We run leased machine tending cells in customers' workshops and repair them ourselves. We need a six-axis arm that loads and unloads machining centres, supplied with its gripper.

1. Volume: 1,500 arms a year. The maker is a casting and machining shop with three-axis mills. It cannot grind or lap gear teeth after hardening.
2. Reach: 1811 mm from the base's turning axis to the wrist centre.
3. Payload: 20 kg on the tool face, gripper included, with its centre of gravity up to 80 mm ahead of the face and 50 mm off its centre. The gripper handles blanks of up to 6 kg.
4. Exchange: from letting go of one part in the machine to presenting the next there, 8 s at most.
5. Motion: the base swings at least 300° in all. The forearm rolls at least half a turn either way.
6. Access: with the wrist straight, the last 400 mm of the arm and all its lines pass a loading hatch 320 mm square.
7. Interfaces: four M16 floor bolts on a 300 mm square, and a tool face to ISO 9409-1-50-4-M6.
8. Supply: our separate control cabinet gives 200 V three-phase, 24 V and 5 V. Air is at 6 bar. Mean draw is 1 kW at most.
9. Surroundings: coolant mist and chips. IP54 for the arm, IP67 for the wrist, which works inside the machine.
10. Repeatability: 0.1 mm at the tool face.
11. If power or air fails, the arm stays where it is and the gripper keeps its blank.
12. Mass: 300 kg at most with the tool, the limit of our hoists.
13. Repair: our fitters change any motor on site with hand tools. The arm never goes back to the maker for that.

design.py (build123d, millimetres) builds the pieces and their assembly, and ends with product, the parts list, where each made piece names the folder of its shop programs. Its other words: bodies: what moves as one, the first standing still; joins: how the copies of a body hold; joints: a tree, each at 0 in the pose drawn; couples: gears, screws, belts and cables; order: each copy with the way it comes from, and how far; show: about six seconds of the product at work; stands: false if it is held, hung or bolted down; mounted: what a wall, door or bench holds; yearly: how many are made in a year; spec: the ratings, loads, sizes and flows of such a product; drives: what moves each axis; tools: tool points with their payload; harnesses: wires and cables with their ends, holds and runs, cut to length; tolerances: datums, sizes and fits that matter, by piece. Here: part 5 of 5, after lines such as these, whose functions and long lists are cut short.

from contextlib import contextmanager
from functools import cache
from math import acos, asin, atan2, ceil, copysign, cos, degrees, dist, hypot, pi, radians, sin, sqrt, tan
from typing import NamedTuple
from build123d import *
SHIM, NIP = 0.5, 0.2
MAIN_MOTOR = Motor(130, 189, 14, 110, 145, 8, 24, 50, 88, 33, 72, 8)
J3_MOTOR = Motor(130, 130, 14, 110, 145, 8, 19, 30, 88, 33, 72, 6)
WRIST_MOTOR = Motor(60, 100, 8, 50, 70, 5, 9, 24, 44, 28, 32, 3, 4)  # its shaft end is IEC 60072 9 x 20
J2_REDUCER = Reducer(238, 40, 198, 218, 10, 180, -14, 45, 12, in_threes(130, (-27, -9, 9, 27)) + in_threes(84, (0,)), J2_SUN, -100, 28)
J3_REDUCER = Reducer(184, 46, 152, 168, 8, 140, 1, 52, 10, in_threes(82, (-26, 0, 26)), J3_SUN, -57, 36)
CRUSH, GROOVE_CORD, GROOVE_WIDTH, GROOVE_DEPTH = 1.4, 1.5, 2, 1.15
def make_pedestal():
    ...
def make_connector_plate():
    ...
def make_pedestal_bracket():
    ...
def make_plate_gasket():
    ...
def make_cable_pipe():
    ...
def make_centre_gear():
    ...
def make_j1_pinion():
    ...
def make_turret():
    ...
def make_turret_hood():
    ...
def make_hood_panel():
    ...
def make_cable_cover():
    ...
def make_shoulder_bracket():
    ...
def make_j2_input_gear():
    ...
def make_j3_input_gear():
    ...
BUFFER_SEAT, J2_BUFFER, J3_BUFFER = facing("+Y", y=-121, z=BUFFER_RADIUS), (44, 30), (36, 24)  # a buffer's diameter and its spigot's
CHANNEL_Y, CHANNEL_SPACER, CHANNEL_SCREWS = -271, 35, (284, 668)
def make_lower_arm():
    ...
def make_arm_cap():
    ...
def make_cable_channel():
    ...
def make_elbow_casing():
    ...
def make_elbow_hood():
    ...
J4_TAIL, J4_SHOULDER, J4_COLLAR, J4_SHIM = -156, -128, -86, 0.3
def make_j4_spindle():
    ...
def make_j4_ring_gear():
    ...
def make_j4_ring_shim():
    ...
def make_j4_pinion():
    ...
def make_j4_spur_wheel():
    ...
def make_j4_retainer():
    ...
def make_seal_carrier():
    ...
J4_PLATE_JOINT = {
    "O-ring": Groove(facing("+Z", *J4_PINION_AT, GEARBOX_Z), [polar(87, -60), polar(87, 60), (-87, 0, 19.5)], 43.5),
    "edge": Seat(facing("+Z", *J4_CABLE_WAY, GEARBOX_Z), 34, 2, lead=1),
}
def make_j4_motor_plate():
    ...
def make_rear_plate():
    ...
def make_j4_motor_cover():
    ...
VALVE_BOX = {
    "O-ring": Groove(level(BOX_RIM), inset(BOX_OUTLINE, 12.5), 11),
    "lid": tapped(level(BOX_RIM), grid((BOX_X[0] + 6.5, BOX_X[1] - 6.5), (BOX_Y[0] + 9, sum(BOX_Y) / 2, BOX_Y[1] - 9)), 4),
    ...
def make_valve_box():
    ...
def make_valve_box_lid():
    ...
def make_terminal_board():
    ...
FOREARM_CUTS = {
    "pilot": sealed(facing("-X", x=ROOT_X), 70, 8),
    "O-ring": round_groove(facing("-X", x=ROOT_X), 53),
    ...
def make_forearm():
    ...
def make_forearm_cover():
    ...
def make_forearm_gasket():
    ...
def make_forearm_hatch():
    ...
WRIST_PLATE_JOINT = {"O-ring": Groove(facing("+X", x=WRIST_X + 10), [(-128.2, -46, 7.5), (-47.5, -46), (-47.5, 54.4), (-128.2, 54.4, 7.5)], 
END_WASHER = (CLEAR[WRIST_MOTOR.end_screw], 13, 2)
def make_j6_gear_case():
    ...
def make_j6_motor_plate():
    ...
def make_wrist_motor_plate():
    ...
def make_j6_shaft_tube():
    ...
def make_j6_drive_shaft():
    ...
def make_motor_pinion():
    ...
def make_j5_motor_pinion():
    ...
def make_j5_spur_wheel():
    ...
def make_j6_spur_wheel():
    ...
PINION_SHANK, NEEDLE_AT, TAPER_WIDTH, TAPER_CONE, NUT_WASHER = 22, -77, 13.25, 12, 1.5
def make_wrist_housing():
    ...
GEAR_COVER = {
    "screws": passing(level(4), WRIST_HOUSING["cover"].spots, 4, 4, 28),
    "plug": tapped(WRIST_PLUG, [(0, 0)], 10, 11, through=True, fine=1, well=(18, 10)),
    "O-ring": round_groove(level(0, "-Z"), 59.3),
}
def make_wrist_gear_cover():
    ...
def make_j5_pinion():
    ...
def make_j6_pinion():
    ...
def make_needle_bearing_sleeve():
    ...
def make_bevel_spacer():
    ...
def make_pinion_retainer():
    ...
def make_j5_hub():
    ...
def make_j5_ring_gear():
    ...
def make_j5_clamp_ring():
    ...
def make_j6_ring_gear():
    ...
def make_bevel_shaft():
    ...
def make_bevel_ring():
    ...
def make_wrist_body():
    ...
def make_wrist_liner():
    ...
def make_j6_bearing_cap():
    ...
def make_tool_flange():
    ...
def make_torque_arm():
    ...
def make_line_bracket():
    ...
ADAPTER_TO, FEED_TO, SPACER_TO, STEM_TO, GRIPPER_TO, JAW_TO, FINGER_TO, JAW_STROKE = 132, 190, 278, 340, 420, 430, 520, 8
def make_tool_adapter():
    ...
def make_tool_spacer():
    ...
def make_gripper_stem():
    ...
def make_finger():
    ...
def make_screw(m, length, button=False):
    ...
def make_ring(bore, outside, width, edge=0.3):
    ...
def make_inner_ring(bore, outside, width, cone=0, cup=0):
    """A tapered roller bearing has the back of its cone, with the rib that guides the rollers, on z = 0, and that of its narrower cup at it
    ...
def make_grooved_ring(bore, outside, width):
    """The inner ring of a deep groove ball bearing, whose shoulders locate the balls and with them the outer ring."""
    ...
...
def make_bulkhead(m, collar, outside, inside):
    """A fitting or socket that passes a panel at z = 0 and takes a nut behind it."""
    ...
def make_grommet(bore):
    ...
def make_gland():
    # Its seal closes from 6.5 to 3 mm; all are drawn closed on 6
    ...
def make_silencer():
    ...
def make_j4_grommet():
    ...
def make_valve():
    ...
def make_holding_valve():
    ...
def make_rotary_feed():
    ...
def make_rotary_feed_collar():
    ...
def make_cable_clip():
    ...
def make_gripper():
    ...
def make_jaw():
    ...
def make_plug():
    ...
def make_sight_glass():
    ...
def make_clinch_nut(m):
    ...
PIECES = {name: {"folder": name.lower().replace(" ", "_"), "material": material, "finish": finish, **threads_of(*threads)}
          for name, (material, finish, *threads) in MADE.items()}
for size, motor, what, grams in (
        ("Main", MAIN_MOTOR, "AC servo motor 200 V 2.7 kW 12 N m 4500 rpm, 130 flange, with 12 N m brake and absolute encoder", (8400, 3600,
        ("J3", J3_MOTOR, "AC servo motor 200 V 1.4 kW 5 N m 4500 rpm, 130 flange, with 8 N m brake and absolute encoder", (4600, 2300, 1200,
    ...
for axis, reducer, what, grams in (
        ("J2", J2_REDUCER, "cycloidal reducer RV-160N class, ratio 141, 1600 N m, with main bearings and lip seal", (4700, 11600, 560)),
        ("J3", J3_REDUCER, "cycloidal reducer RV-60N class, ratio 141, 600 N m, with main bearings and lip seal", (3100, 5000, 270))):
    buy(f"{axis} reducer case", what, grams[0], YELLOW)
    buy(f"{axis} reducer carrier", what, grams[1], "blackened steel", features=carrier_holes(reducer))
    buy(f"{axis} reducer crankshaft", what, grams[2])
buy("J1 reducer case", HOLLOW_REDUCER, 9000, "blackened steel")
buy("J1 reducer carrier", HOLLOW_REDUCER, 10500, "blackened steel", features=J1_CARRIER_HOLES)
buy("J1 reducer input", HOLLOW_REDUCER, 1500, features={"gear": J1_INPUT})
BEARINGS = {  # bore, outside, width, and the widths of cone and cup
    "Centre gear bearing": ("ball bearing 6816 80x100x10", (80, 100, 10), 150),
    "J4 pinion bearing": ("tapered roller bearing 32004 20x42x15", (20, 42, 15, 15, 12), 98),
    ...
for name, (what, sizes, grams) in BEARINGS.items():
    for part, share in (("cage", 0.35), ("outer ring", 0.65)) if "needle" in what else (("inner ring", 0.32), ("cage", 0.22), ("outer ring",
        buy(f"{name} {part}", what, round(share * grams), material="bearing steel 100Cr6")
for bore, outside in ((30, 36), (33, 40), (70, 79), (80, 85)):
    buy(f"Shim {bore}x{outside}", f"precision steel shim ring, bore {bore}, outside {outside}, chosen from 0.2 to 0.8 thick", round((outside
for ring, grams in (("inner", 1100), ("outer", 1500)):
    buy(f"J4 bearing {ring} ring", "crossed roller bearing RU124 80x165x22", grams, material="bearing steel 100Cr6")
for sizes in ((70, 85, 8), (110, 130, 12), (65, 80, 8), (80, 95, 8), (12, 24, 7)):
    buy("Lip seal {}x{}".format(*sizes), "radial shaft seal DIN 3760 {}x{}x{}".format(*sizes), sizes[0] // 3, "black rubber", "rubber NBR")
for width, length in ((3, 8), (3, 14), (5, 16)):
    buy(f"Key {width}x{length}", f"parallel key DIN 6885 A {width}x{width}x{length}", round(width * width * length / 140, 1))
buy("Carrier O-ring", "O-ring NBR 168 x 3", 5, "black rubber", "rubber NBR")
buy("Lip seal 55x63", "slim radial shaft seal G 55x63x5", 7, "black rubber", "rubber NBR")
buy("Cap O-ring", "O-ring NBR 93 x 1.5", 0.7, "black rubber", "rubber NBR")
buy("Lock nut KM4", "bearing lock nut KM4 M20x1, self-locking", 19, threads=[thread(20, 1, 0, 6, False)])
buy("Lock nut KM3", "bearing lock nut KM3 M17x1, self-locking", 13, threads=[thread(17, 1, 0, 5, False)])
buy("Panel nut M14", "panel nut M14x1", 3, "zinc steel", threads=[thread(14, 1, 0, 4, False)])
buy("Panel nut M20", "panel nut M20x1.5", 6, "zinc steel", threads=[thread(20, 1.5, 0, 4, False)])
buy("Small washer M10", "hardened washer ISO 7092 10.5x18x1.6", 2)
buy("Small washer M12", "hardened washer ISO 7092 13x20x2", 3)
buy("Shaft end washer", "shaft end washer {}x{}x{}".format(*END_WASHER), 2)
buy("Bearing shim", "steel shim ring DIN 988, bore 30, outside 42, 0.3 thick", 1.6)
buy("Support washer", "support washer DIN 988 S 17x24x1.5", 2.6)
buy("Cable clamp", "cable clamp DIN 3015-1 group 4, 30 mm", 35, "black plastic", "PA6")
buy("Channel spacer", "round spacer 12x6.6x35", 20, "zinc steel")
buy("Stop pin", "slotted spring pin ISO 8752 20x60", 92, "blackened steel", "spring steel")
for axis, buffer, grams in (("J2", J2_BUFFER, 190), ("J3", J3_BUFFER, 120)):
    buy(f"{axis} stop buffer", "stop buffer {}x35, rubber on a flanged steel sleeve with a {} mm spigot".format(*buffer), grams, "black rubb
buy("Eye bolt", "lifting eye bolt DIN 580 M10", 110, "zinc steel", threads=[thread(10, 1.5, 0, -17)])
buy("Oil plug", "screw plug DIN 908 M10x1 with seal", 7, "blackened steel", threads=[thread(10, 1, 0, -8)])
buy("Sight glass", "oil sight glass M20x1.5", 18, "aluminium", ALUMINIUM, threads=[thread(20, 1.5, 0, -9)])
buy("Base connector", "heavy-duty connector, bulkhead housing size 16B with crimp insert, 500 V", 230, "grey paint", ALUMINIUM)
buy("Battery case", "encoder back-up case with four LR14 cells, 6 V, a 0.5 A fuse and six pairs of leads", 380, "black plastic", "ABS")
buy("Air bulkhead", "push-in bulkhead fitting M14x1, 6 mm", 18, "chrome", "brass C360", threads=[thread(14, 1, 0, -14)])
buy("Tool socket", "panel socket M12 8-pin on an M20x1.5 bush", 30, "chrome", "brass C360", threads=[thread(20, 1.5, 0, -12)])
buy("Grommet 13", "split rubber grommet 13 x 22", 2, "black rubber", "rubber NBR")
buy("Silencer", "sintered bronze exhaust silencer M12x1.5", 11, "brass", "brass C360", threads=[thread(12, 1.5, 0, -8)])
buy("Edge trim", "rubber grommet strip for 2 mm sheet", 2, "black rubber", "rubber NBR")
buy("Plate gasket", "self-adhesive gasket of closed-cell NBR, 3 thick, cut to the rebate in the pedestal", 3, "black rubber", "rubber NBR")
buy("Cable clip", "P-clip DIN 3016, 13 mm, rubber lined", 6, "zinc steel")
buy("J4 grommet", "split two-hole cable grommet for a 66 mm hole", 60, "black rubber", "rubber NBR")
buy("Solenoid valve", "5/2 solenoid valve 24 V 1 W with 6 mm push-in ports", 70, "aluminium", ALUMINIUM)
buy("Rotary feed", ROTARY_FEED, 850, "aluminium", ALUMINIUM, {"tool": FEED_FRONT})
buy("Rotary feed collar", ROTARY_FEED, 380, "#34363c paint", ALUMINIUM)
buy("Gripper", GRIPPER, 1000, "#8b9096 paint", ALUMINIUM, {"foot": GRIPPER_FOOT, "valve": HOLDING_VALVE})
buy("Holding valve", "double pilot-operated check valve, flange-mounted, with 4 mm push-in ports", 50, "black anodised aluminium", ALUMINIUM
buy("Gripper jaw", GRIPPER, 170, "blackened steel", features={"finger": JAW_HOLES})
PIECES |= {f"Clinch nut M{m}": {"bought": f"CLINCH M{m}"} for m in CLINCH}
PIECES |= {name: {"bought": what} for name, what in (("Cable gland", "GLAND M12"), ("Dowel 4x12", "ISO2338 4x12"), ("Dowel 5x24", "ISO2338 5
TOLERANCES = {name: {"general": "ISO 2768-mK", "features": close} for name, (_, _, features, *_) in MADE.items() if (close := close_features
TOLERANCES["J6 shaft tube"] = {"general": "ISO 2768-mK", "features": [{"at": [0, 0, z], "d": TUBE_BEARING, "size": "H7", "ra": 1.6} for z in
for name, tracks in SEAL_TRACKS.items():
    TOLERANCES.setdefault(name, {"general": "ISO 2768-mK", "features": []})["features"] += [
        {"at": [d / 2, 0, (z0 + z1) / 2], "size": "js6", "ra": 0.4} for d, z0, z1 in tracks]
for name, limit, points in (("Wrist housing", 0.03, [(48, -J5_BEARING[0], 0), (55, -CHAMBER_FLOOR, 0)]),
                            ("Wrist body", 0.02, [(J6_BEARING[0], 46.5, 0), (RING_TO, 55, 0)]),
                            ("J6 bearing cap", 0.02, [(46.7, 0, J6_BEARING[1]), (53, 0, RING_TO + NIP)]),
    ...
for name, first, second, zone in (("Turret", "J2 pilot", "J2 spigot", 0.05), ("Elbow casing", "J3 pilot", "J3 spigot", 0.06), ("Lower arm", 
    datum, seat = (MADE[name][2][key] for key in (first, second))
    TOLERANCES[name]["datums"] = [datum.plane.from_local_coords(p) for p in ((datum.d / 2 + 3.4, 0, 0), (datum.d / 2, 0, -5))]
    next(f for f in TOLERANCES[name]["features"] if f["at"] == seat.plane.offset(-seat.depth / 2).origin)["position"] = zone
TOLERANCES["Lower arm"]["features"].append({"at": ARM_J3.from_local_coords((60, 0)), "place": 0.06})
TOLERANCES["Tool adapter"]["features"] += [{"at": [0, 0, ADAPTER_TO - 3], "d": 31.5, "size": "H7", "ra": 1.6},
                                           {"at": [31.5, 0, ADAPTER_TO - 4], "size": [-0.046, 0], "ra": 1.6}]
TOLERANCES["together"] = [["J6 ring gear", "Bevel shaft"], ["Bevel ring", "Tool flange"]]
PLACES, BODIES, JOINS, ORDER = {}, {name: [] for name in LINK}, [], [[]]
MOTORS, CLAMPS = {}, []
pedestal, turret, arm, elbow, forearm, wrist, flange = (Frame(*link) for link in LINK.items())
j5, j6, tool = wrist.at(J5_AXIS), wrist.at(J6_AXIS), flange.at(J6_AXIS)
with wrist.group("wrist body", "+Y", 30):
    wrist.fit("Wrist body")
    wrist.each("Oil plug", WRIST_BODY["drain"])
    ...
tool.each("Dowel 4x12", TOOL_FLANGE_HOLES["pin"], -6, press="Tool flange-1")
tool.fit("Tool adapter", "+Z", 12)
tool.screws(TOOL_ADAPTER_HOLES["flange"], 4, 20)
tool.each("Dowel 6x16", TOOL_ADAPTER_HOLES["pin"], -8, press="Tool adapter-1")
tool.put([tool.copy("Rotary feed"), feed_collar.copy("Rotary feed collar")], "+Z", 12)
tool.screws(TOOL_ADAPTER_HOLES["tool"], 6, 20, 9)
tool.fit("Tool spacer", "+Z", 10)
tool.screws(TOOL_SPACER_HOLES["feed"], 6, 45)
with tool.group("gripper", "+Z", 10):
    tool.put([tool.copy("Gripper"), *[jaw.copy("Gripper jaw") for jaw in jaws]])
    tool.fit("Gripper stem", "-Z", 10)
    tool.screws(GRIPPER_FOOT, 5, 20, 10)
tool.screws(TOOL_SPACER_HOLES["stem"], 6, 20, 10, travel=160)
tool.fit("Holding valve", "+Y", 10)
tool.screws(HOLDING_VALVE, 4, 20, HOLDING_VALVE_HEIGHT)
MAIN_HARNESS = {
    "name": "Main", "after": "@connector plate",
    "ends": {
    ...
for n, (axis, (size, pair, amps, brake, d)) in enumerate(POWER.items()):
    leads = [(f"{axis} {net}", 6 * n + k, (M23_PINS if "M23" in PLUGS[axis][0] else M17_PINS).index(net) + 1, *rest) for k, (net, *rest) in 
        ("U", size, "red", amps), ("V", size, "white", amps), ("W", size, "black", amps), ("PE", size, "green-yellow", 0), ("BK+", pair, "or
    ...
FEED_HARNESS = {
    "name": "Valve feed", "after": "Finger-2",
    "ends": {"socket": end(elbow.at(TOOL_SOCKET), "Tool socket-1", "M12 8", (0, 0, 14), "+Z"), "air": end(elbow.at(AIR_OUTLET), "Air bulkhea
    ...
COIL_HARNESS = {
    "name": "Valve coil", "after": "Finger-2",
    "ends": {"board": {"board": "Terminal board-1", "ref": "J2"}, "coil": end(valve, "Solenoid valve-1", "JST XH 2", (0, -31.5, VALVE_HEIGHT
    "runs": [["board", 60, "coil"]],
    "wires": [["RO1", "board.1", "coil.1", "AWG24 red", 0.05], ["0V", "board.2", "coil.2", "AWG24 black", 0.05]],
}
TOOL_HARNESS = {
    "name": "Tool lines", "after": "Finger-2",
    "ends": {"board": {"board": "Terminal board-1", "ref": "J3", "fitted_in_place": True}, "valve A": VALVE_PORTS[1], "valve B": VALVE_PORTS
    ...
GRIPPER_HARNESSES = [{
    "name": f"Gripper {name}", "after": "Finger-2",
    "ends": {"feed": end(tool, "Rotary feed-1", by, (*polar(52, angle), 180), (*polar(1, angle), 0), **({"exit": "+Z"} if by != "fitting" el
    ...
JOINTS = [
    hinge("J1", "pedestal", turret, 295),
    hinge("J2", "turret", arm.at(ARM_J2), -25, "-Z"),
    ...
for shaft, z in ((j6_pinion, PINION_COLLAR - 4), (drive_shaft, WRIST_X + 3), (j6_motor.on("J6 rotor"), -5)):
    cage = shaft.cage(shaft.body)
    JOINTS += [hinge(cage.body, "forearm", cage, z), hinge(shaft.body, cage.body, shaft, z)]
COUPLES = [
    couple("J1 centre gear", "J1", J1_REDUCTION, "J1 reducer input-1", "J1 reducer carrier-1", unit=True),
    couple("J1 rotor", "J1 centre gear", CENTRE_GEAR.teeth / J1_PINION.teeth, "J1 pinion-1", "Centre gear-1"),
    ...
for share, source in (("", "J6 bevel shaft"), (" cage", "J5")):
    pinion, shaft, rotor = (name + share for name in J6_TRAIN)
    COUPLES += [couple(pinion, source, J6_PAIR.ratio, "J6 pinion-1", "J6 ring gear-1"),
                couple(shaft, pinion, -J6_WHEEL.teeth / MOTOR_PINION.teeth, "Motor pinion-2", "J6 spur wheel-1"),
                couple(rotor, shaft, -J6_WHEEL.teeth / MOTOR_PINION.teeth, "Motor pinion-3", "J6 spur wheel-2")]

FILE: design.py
# Rated and peak N m at the joint, and degrees a second. The ratios are 125.8, 141, 141, 75, 82.5 and 50.1
RATINGS = {"J1": (1170, 2900, 195), "J2": (1440, 3900, 175), "J3": (590, 1500, 180), "J4": (73, 210, 360), "J5": (63, 180, 360), "J6": (45, 130, 550)}
DRIVES = [{"joint": axis, "by": MOTORS[axis][2][:2], "rated": rated, "peak": peak, "speed": speed, "brake": True, **({"with": "J5"} if axis == "J6" else {})}
          for axis, (rated, peak, speed) in RATINGS.items()]
# The valve's spring returns it to "close", so the jaws keep their hold when the current fails; the holding valve keeps it when the air does
DRIVES.append({"joint": "jaw 1", "by": ["Gripper-1", "Gripper jaw-1"], "rated": 1000, "peak": 1000, "speed": 80})

# One tending cycle: let go of the blank, draw out of the machine, swing to the table, pick the next, and return
SHOW = [
    {"move": {"jaw 1": JAW_STROKE}, "seconds": 0.4},
    {"move": {"J2": -52, "J3": -42, "J5": 10}, "seconds": 1.1},
    {"move": {"J1": -95, "J2": -34, "J3": -20, "J4": -180, "J5": -24, "J6": 90}, "seconds": 1.5},
    {"move": {"J2": -22, "J3": -19, "J5": -13}, "seconds": 0.6},
    {"move": {"jaw 1": 0}, "seconds": 0.4},
    {"move": {"J1": 0, "J2": -52, "J3": -42, "J4": 0, "J5": 10, "J6": 0}, "seconds": 1.6},
    {"move": {"J2": 0, "J3": 0, "J5": 0}, "seconds": 1.1},
]


def copies(name, piece):
    return [place * piece for place in PLACES[name]]


if __name__ == "__main__":
    assembly = Compound(children=[
        *copies("Pedestal", make_pedestal()),  # Pedestal
        *copies("O-ring 110x2", make_spigot_o_ring(110, 2)),  # O-ring 110x2
        *copies("Turret", make_turret()),  # Turret
        *copies("Lip seal 70x85", make_seal(70, 85, 8)),  # Lip seal 70x85
        *copies("Centre gear bearing cage", make_cage(*BEARINGS["Centre gear bearing"][1])),  # Centre gear bearing cage
        *copies("Centre gear bearing inner ring", make_grooved_ring(*BEARINGS["Centre gear bearing"][1])),  # Centre gear bearing inner ring
        *copies("Centre gear bearing outer ring", make_outer_ring(*BEARINGS["Centre gear bearing"][1])),  # Centre gear bearing outer ring
        *copies("O-ring 200x2", make_spigot_o_ring(200, 2)),  # O-ring 200x2
        *copies("J1 reducer case", make_j1_case()),  # J1 reducer case
        *copies("J1 reducer carrier", make_j1_carrier()),  # J1 reducer carrier
        *copies("J1 reducer input", make_j1_input()),  # J1 reducer input
        *copies("Centre gear", make_centre_gear()),  # Centre gear
        *copies("Cap screw M5x20", make_screw(5, 20)),  # Cap screw M5x20
        *copies("Cap screw M12x70", make_screw(12, 70)),  # Cap screw M12x70
        *copies("Stop pin", make_stop_pin()),  # Stop pin
        *copies("Cap screw M12x40", make_screw(12, 40)),  # Cap screw M12x40
        *copies("Cable pipe", make_cable_pipe()),  # Cable pipe
        *copies("O-ring 70x2", make_spigot_o_ring(70, 2)),  # O-ring 70x2
        *copies("Cap screw M5x16", make_screw(5, 16)),  # Cap screw M5x16
        *copies("Oil plug", make_plug()),  # Oil plug
        *copies("Hood panel", make_hood_panel()),  # Hood panel
        *copies("Clinch nut M6", make_clinch_nut(6)),  # Clinch nut M6
        *copies("Clinch nut M5", make_clinch_nut(5)),  # Clinch nut M5
        *copies("Cap screw M6x12", make_screw(6, 12)),  # Cap screw M6x12
        *copies("Main motor", make_motor(MAIN_MOTOR)),  # Main motor
        *copies("Main motor rotor", make_rotor(MAIN_MOTOR)),  # Main motor rotor
        *copies("Main motor brake", make_brake(MAIN_MOTOR)),  # Main motor brake
        *copies("Main motor encoder", make_coder(MAIN_MOTOR)),  # Main motor encoder
        *copies("Main motor ball cage", make_motor_cage(MAIN_MOTOR)),  # Main motor ball cage
        *copies("J1 pinion", make_j1_pinion()),  # J1 pinion
        *copies("Button screw M8x20", make_screw(8, 20, True)),  # Button screw M8x20
        *copies("Cap screw M8x30", make_screw(8, 30)),  # Cap screw M8x30
        *copies("O-ring 198x2", make_spigot_o_ring(198, 2)),  # O-ring 198x2
        *copies("J2 reducer case", make_reducer_case(J2_REDUCER)),  # J2 reducer case
        *copies("J2 reducer carrier", make_reducer_carrier(J2_REDUCER)),  # J2 reducer carrier
        *copies("J2 reducer crankshaft", make_crankshaft(J2_REDUCER)),  # J2 reducer crankshaft
        *copies("Cap screw M10x45", make_screw(10, 45)),  # Cap screw M10x45
        *copies("J2 input gear", make_j2_input_gear()),  # J2 input gear
        *copies("Cap screw M8x50", make_screw(8, 50)),  # Cap screw M8x50
        *copies("Lower arm", make_lower_arm()),  # Lower arm
        *copies("Small washer M12", make_ring(13, 20, 2, 0)),  # Small washer M12
        *copies("Cap screw M12x50", make_screw(12, 50)),  # Cap screw M12x50
        *copies("J2 stop buffer", make_stop_buffer(*J2_BUFFER)),  # J2 stop buffer
        *copies("J3 stop buffer", make_stop_buffer(*J3_BUFFER)),  # J3 stop buffer
        *copies("Elbow casing", make_elbow_casing()),  # Elbow casing
        *copies("J4 bearing inner ring", make_j4_inner_ring()),  # J4 bearing inner ring
        *copies("J4 bearing outer ring", make_j4_outer_ring()),  # J4 bearing outer ring
        *copies("Cap screw M5x25", make_screw(5, 25)),  # Cap screw M5x25
        *copies("Lip seal 110x130", make_seal(110, 130, 12)),  # Lip seal 110x130
        *copies("J4 spindle", make_j4_spindle()),  # J4 spindle
        *copies("J4 ring gear", make_j4_ring_gear()),  # J4 ring gear
        *copies("J4 ring shim", make_j4_ring_shim()),  # J4 ring shim
        *copies("Forearm", make_forearm()),  # Forearm
        *copies("Root O-ring", make_o_ring(2 * FOREARM_CUTS["O-ring"].r, GROOVE_CORD)),  # Root O-ring
        *copies("Cap screw M5x60", make_screw(5, 60)),  # Cap screw M5x60
        *copies("J4 pinion", make_j4_pinion()),  # J4 pinion
        *copies("J4 pinion bearing cage", make_cage(*BEARINGS["J4 pinion bearing"][1])),  # J4 pinion bearing cage
        *copies("J4 pinion bearing inner ring", make_inner_ring(*BEARINGS["J4 pinion bearing"][1])),  # J4 pinion bearing inner ring
        *copies("J4 pinion bearing outer ring", make_outer_ring(*BEARINGS["J4 pinion bearing"][1])),  # J4 pinion bearing outer ring
        *copies("Bearing shim", make_ring(30, 42, J4_SHIM, 0)),  # Bearing shim
        *copies("Lock nut KM4", make_lock_nut(20, 32, 6)),  # Lock nut KM4
        *copies("Key 5x16", make_key(5, 16)),  # Key 5x16
        *copies("J4 retainer", make_j4_retainer()),  # J4 retainer
        *copies("Cap screw M5x12", make_screw(5, 12)),  # Cap screw M5x12
        *copies("J4 spur wheel", make_j4_spur_wheel()),  # J4 spur wheel
        *copies("Dowel 6x16", make_ring(0, 6, 16, 0.6)),  # Dowel 6x16
        *copies("J4 motor plate", make_j4_motor_plate()),  # J4 motor plate
        *copies("J4 plate O-ring", make_laid_o_ring(J4_PLATE_JOINT["O-ring"])),  # J4 plate O-ring
        *copies("Cap screw M6x20", make_screw(6, 20)),  # Cap screw M6x20
        *copies("Wrist motor", make_motor(WRIST_MOTOR)),  # Wrist motor
        *copies("Wrist motor rotor", make_rotor(WRIST_MOTOR)),  # Wrist motor rotor
        *copies("Wrist motor brake", make_brake(WRIST_MOTOR)),  # Wrist motor brake
        *copies("Wrist motor encoder", make_coder(WRIST_MOTOR)),  # Wrist motor encoder
        *copies("Wrist motor ball cage", make_motor_cage(WRIST_MOTOR)),  # Wrist motor ball cage
        *copies("O-ring 50x1", make_spigot_o_ring(50, 1)),  # O-ring 50x1
        *copies("Motor pinion", make_motor_pinion()),  # Motor pinion
        *copies("J5 motor pinion", make_j5_motor_pinion()),  # J5 motor pinion
        *copies("Shaft end washer", make_ring(*END_WASHER)),  # Shaft end washer
        *copies("Cap screw M3x10", make_screw(3, 10)),  # Cap screw M3x10
        *copies("Seal carrier", make_seal_carrier()),  # Seal carrier
        *copies("Lip seal 65x80", make_seal(65, 80, 8)),  # Lip seal 65x80
        *copies("Carrier O-ring", make_o_ring(171.6, 3)),  # Carrier O-ring
        *copies("Rear plate", make_rear_plate()),  # Rear plate
        *copies("Button screw M5x12", make_screw(5, 12, True)),  # Button screw M5x12
        *copies("Sight glass", make_sight_glass()),  # Sight glass
        *copies("O-ring 152x2", make_spigot_o_ring(152, 2)),  # O-ring 152x2
        *copies("J3 reducer case", make_reducer_case(J3_REDUCER)),  # J3 reducer case
        *copies("J3 reducer carrier", make_reducer_carrier(J3_REDUCER)),  # J3 reducer carrier
        *copies("J3 reducer crankshaft", make_crankshaft(J3_REDUCER)),  # J3 reducer crankshaft
        *copies("J3 motor", make_motor(J3_MOTOR)),  # J3 motor
        *copies("J3 motor rotor", make_rotor(J3_MOTOR)),  # J3 motor rotor
        *copies("J3 motor brake", make_brake(J3_MOTOR)),  # J3 motor brake
        *copies("J3 motor encoder", make_coder(J3_MOTOR)),  # J3 motor encoder
        *copies("J3 motor ball cage", make_motor_cage(J3_MOTOR)),  # J3 motor ball cage
        *copies("J3 input gear", make_j3_input_gear()),  # J3 input gear
        *copies("Cap screw M6x35", make_screw(6, 35)),  # Cap screw M6x35
        *copies("Small washer M10", make_ring(10.5, 18, 1.6, 0)),  # Small washer M10
        *copies("Arm cap", make_arm_cap()),  # Arm cap
        *copies("Cap screw M8x40", make_screw(8, 40)),  # Cap screw M8x40
        *copies("Wrist housing", make_wrist_housing()),  # Wrist housing
        *copies("Wrist bearing cage", make_cage(*BEARINGS["Wrist bearing"][1])),  # Wrist bearing cage
        *copies("Wrist bearing inner ring", make_inner_ring(*BEARINGS["Wrist bearing"][1])),  # Wrist bearing inner ring
        *copies("Wrist bearing outer ring", make_outer_ring(*BEARINGS["Wrist bearing"][1])),  # Wrist bearing outer ring
        *copies("J5 clamp ring", make_j5_clamp_ring()),  # J5 clamp ring
        *copies("Button screw M3x10", make_screw(3, 10, True)),  # Button screw M3x10
        *copies("Cap screw M3x8", make_screw(3, 8)),  # Cap screw M3x8
        *copies("Lip seal 80x95", make_seal(80, 95, 8)),  # Lip seal 80x95
        *copies("J5 bearing cage", make_cage(*BEARINGS["J5 bearing"][1])),  # J5 bearing cage
        *copies("J5 bearing inner ring", make_inner_ring(*BEARINGS["J5 bearing"][1])),  # J5 bearing inner ring
        *copies("J5 bearing outer ring", make_outer_ring(*BEARINGS["J5 bearing"][1])),  # J5 bearing outer ring
        *copies("Shim 70x79", make_ring(70.1, 79, SHIM, 0)),  # Shim 70x79
        *copies("J5 hub", make_j5_hub()),  # J5 hub
        *copies("Bevel shaft bearing cage", make_cage(*BEARINGS["Bevel shaft bearing"][1])),  # Bevel shaft bearing cage
        *copies("Bevel shaft bearing inner ring", make_inner_ring(*BEARINGS["Bevel shaft bearing"][1])),  # Bevel shaft bearing inner ring
        *copies("Bevel shaft bearing outer ring", make_outer_ring(*BEARINGS["Bevel shaft bearing"][1])),  # Bevel shaft bearing outer ring
        *copies("Bevel spacer", make_bevel_spacer()),  # Bevel spacer
        *copies("Button screw M4x12", make_screw(4, 12, True)),  # Button screw M4x12
        *copies("Needle bearing sleeve", make_needle_bearing_sleeve()),  # Needle bearing sleeve
        *copies("Bevel shaft", make_bevel_shaft()),  # Bevel shaft
        *copies("J5 ring gear", make_j5_ring_gear()),  # J5 ring gear
        *copies("Cap screw M4x12", make_screw(4, 12)),  # Cap screw M4x12
        *copies("J6 ring gear", make_j6_ring_gear()),  # J6 ring gear
        *copies("Shim 30x36", make_ring(30.1, 36, SHIM, 0)),  # Shim 30x36
        *copies("Pinion needle bearing cage", make_cage(*BEARINGS["Pinion needle bearing"][1], race=0)),  # Pinion needle bearing cage
        *copies("Pinion needle bearing outer ring", make_outer_ring(*BEARINGS["Pinion needle bearing"][1])),  # Pinion needle bearing outer ring
        *copies("J5 pinion", make_j5_pinion()),  # J5 pinion
        *copies("Wrist pinion bearing cage", make_cage(*BEARINGS["Wrist pinion bearing"][1])),  # Wrist pinion bearing cage
        *copies("Wrist pinion bearing inner ring", make_inner_ring(*BEARINGS["Wrist pinion bearing"][1])),  # Wrist pinion bearing inner ring
        *copies("Wrist pinion bearing outer ring", make_outer_ring(*BEARINGS["Wrist pinion bearing"][1])),  # Wrist pinion bearing outer ring
        *copies("Shim 33x40", make_ring(33, 39.9, SHIM, 0)),  # Shim 33x40
        *copies("Button screw M5x16", make_screw(5, 16, True)),  # Button screw M5x16
        *copies("Lock nut KM3", make_lock_nut(17, 28, 5)),  # Lock nut KM3
        *copies("Support washer", make_ring(17.1, 23.9, NUT_WASHER, 0)),  # Support washer
        *copies("Key 3x8", make_key(3, 8)),  # Key 3x8
        *copies("Pinion retainer", make_pinion_retainer()),  # Pinion retainer
        *copies("Button screw M4x10", make_screw(4, 10, True)),  # Button screw M4x10
        *copies("J6 pinion", make_j6_pinion()),  # J6 pinion
        *copies("J5 spur wheel", make_j5_spur_wheel()),  # J5 spur wheel
        *copies("J6 spur wheel", make_j6_spur_wheel()),  # J6 spur wheel
        *copies("Wrist motor plate", make_wrist_motor_plate()),  # Wrist motor plate
        *copies("Wrist plate O-ring", make_laid_o_ring(WRIST_PLATE_JOINT["O-ring"])),  # Wrist plate O-ring
        *copies("Drive shaft bearing cage", make_cage(*BEARINGS["Drive shaft bearing"][1])),  # Drive shaft bearing cage
        *copies("Drive shaft bearing inner ring", make_grooved_ring(*BEARINGS["Drive shaft bearing"][1])),  # Drive shaft bearing inner ring
        *copies("Drive shaft bearing outer ring", make_outer_ring(*BEARINGS["Drive shaft bearing"][1])),  # Drive shaft bearing outer ring
        *copies("J6 drive shaft", make_j6_drive_shaft()),  # J6 drive shaft
        *copies("J6 shaft tube", make_j6_shaft_tube()),  # J6 shaft tube
        *copies("Lip seal 12x24", make_seal(12, 24, 7)),  # Lip seal 12x24
        *copies("Dowel 4x12", make_ring(0, 4, 12, 0.4)),  # Dowel 4x12
        *copies("Key 3x14", make_key(3, 14)),  # Key 3x14
        *copies("Dowel 5x24", make_ring(0, 5, 24, 0.5)),  # Dowel 5x24
        *copies("J6 gear case", make_j6_gear_case()),  # J6 gear case
        *copies("J6 motor plate", make_j6_motor_plate()),  # J6 motor plate
        *copies("Cap screw M4x16", make_screw(4, 16)),  # Cap screw M4x16
        *copies("Wrist body", make_wrist_body()),  # Wrist body
        *copies("Wrist liner", make_wrist_liner()),  # Wrist liner
        *copies("Tool flange", make_tool_flange()),  # Tool flange
        *copies("Lip seal 55x63", make_seal(55, 63, 5)),  # Lip seal 55x63
        *copies("Shim 80x85", make_ring(80.1, 85, SHIM, 0)),  # Shim 80x85
        *copies("Bevel ring", make_bevel_ring()),  # Bevel ring
        *copies("Cap O-ring", make_o_ring(96 - GROOVE_DEPTH, GROOVE_CORD)),  # Cap O-ring
        *copies("O-ring 90x1", make_spigot_o_ring(90, 1)),  # O-ring 90x1
        *copies("J6 bearing cap", make_j6_bearing_cap()),  # J6 bearing cap
        *copies("Cap screw M4x20", make_screw(4, 20)),  # Cap screw M4x20
        *copies("Wrist gear cover", make_wrist_gear_cover()),  # Wrist gear cover

        *copies("Gear cover O-ring", make_o_ring(2 * GEAR_COVER["O-ring"].r, GROOVE_CORD)),  # Gear cover O-ring
        *copies("Plate gasket", make_plate_gasket()),  # Plate gasket
        *copies("Connector plate", make_connector_plate()),  # Connector plate
        *copies("Clinch nut M4", make_clinch_nut(4)),  # Clinch nut M4
        *copies("Base connector", make_connector()),  # Base connector
        *copies("Cap screw M4x10", make_screw(4, 10)),  # Cap screw M4x10
        *copies("Battery case", make_battery_case()),  # Battery case
        *copies("Air bulkhead", make_bulkhead(14, 18, 14, 14)),  # Air bulkhead
        *copies("Panel nut M14", make_panel_nut(14, 17)),  # Panel nut M14
        *copies("Pedestal bracket", make_pedestal_bracket()),  # Pedestal bracket
        *copies("Button screw M5x8", make_screw(5, 8, True)),  # Button screw M5x8
        *copies("Cable clamp", make_clamp()),  # Cable clamp
        *copies("Cap screw M6x45", make_screw(6, 45)),  # Cap screw M6x45
        *copies("Cap screw M6x10", make_screw(6, 10)),  # Cap screw M6x10
        *copies("Edge trim", make_edge_trim()),  # Edge trim
        *copies("Shoulder bracket", make_shoulder_bracket()),  # Shoulder bracket
        *copies("Cable clip", make_cable_clip()),  # Cable clip
        *copies("Button screw M5x10", make_screw(5, 10, True)),  # Button screw M5x10
        *copies("J4 grommet", make_j4_grommet()),  # J4 grommet
        *copies("Channel spacer", make_ring(6.6, 12, CHANNEL_SPACER)),  # Channel spacer
        *copies("J4 motor cover", make_j4_motor_cover()),  # J4 motor cover
        *copies("Tool socket", make_bulkhead(20, 30, 14, 12)),  # Tool socket
        *copies("Panel nut M20", make_panel_nut(20, 24)),  # Panel nut M20
        *copies("Cable channel", make_cable_channel()),  # Cable channel
        *copies("Cable cover", make_cable_cover()),  # Cable cover
        *copies("Eye bolt", make_eye_bolt()),  # Eye bolt
        *copies("Turret hood", make_turret_hood()),  # Turret hood
        *copies("Elbow hood", make_elbow_hood()),  # Elbow hood
        *copies("Forearm cover", make_forearm_cover()),  # Forearm cover
        *copies("Forearm gasket", make_forearm_gasket()),  # Forearm gasket
        *copies("Button screw M8x12", make_screw(8, 12, True)),  # Button screw M8x12
        *copies("Forearm hatch", make_forearm_hatch()),  # Forearm hatch
        *copies("Cap screw M4x8", make_screw(4, 8)),  # Cap screw M4x8
        *copies("Valve box", make_valve_box()),  # Valve box
        *copies("Cable gland", make_gland()),  # Cable gland
        *copies("Silencer", make_silencer()),  # Silencer
        *copies("Cap screw M6x25", make_screw(6, 25)),  # Cap screw M6x25
        *copies("Grommet 13", make_grommet(13)),  # Grommet 13
        *copies("Terminal board", make_terminal_board()),  # Terminal board
        *copies("Solenoid valve", make_valve()),  # Solenoid valve
        *copies("Cap screw M3x25", make_screw(3, 25)),  # Cap screw M3x25
        *copies("Line bracket", make_line_bracket()),  # Line bracket
        *copies("Torque arm", make_torque_arm()),  # Torque arm
        *copies("Tool adapter", make_tool_adapter()),  # Tool adapter
        *copies("Rotary feed", make_rotary_feed()),  # Rotary feed
        *copies("Rotary feed collar", make_rotary_feed_collar()),  # Rotary feed collar
        *copies("Tool spacer", make_tool_spacer()),  # Tool spacer
        *copies("Gripper", make_gripper()),  # Gripper
        *copies("Gripper jaw", make_jaw()),  # Gripper jaw
        *copies("Holding valve", make_holding_valve()),  # Holding valve
        *copies("Gripper stem", make_gripper_stem()),  # Gripper stem
        *copies("Finger", make_finger()),  # Finger
        *copies("Valve box lid", make_valve_box_lid()),  # Valve box lid
        *copies("Lid seal", make_laid_o_ring(VALVE_BOX["O-ring"])),  # Lid seal
    ])

product = {
    "name": "Six-axis machine tending robot arm",
    "yearly": 1500,
    "pieces": PIECES,
    "bodies": BODIES,
    "joins": JOINS,
    "joints": JOINTS,
    "couples": COUPLES,
    "drives": DRIVES,
    "tools": [{"on": "Tool adapter-1", "at": tool.point(0, 0, ADAPTER_TO), "payload_kg": 20}],
    "harnesses": [MAIN_HARNESS, FEED_HARNESS, COIL_HARNESS, TOOL_HARNESS, *GRIPPER_HARNESSES],
    "tolerances": TOLERANCES,
    "order": ORDER[0],
    "show": SHOW,
    "stands": False,
    "mounted": ["Pedestal-1"],
    "spec": {"grams": 258000, "volts": 200, "watts": 1000, "ip": 54},
}
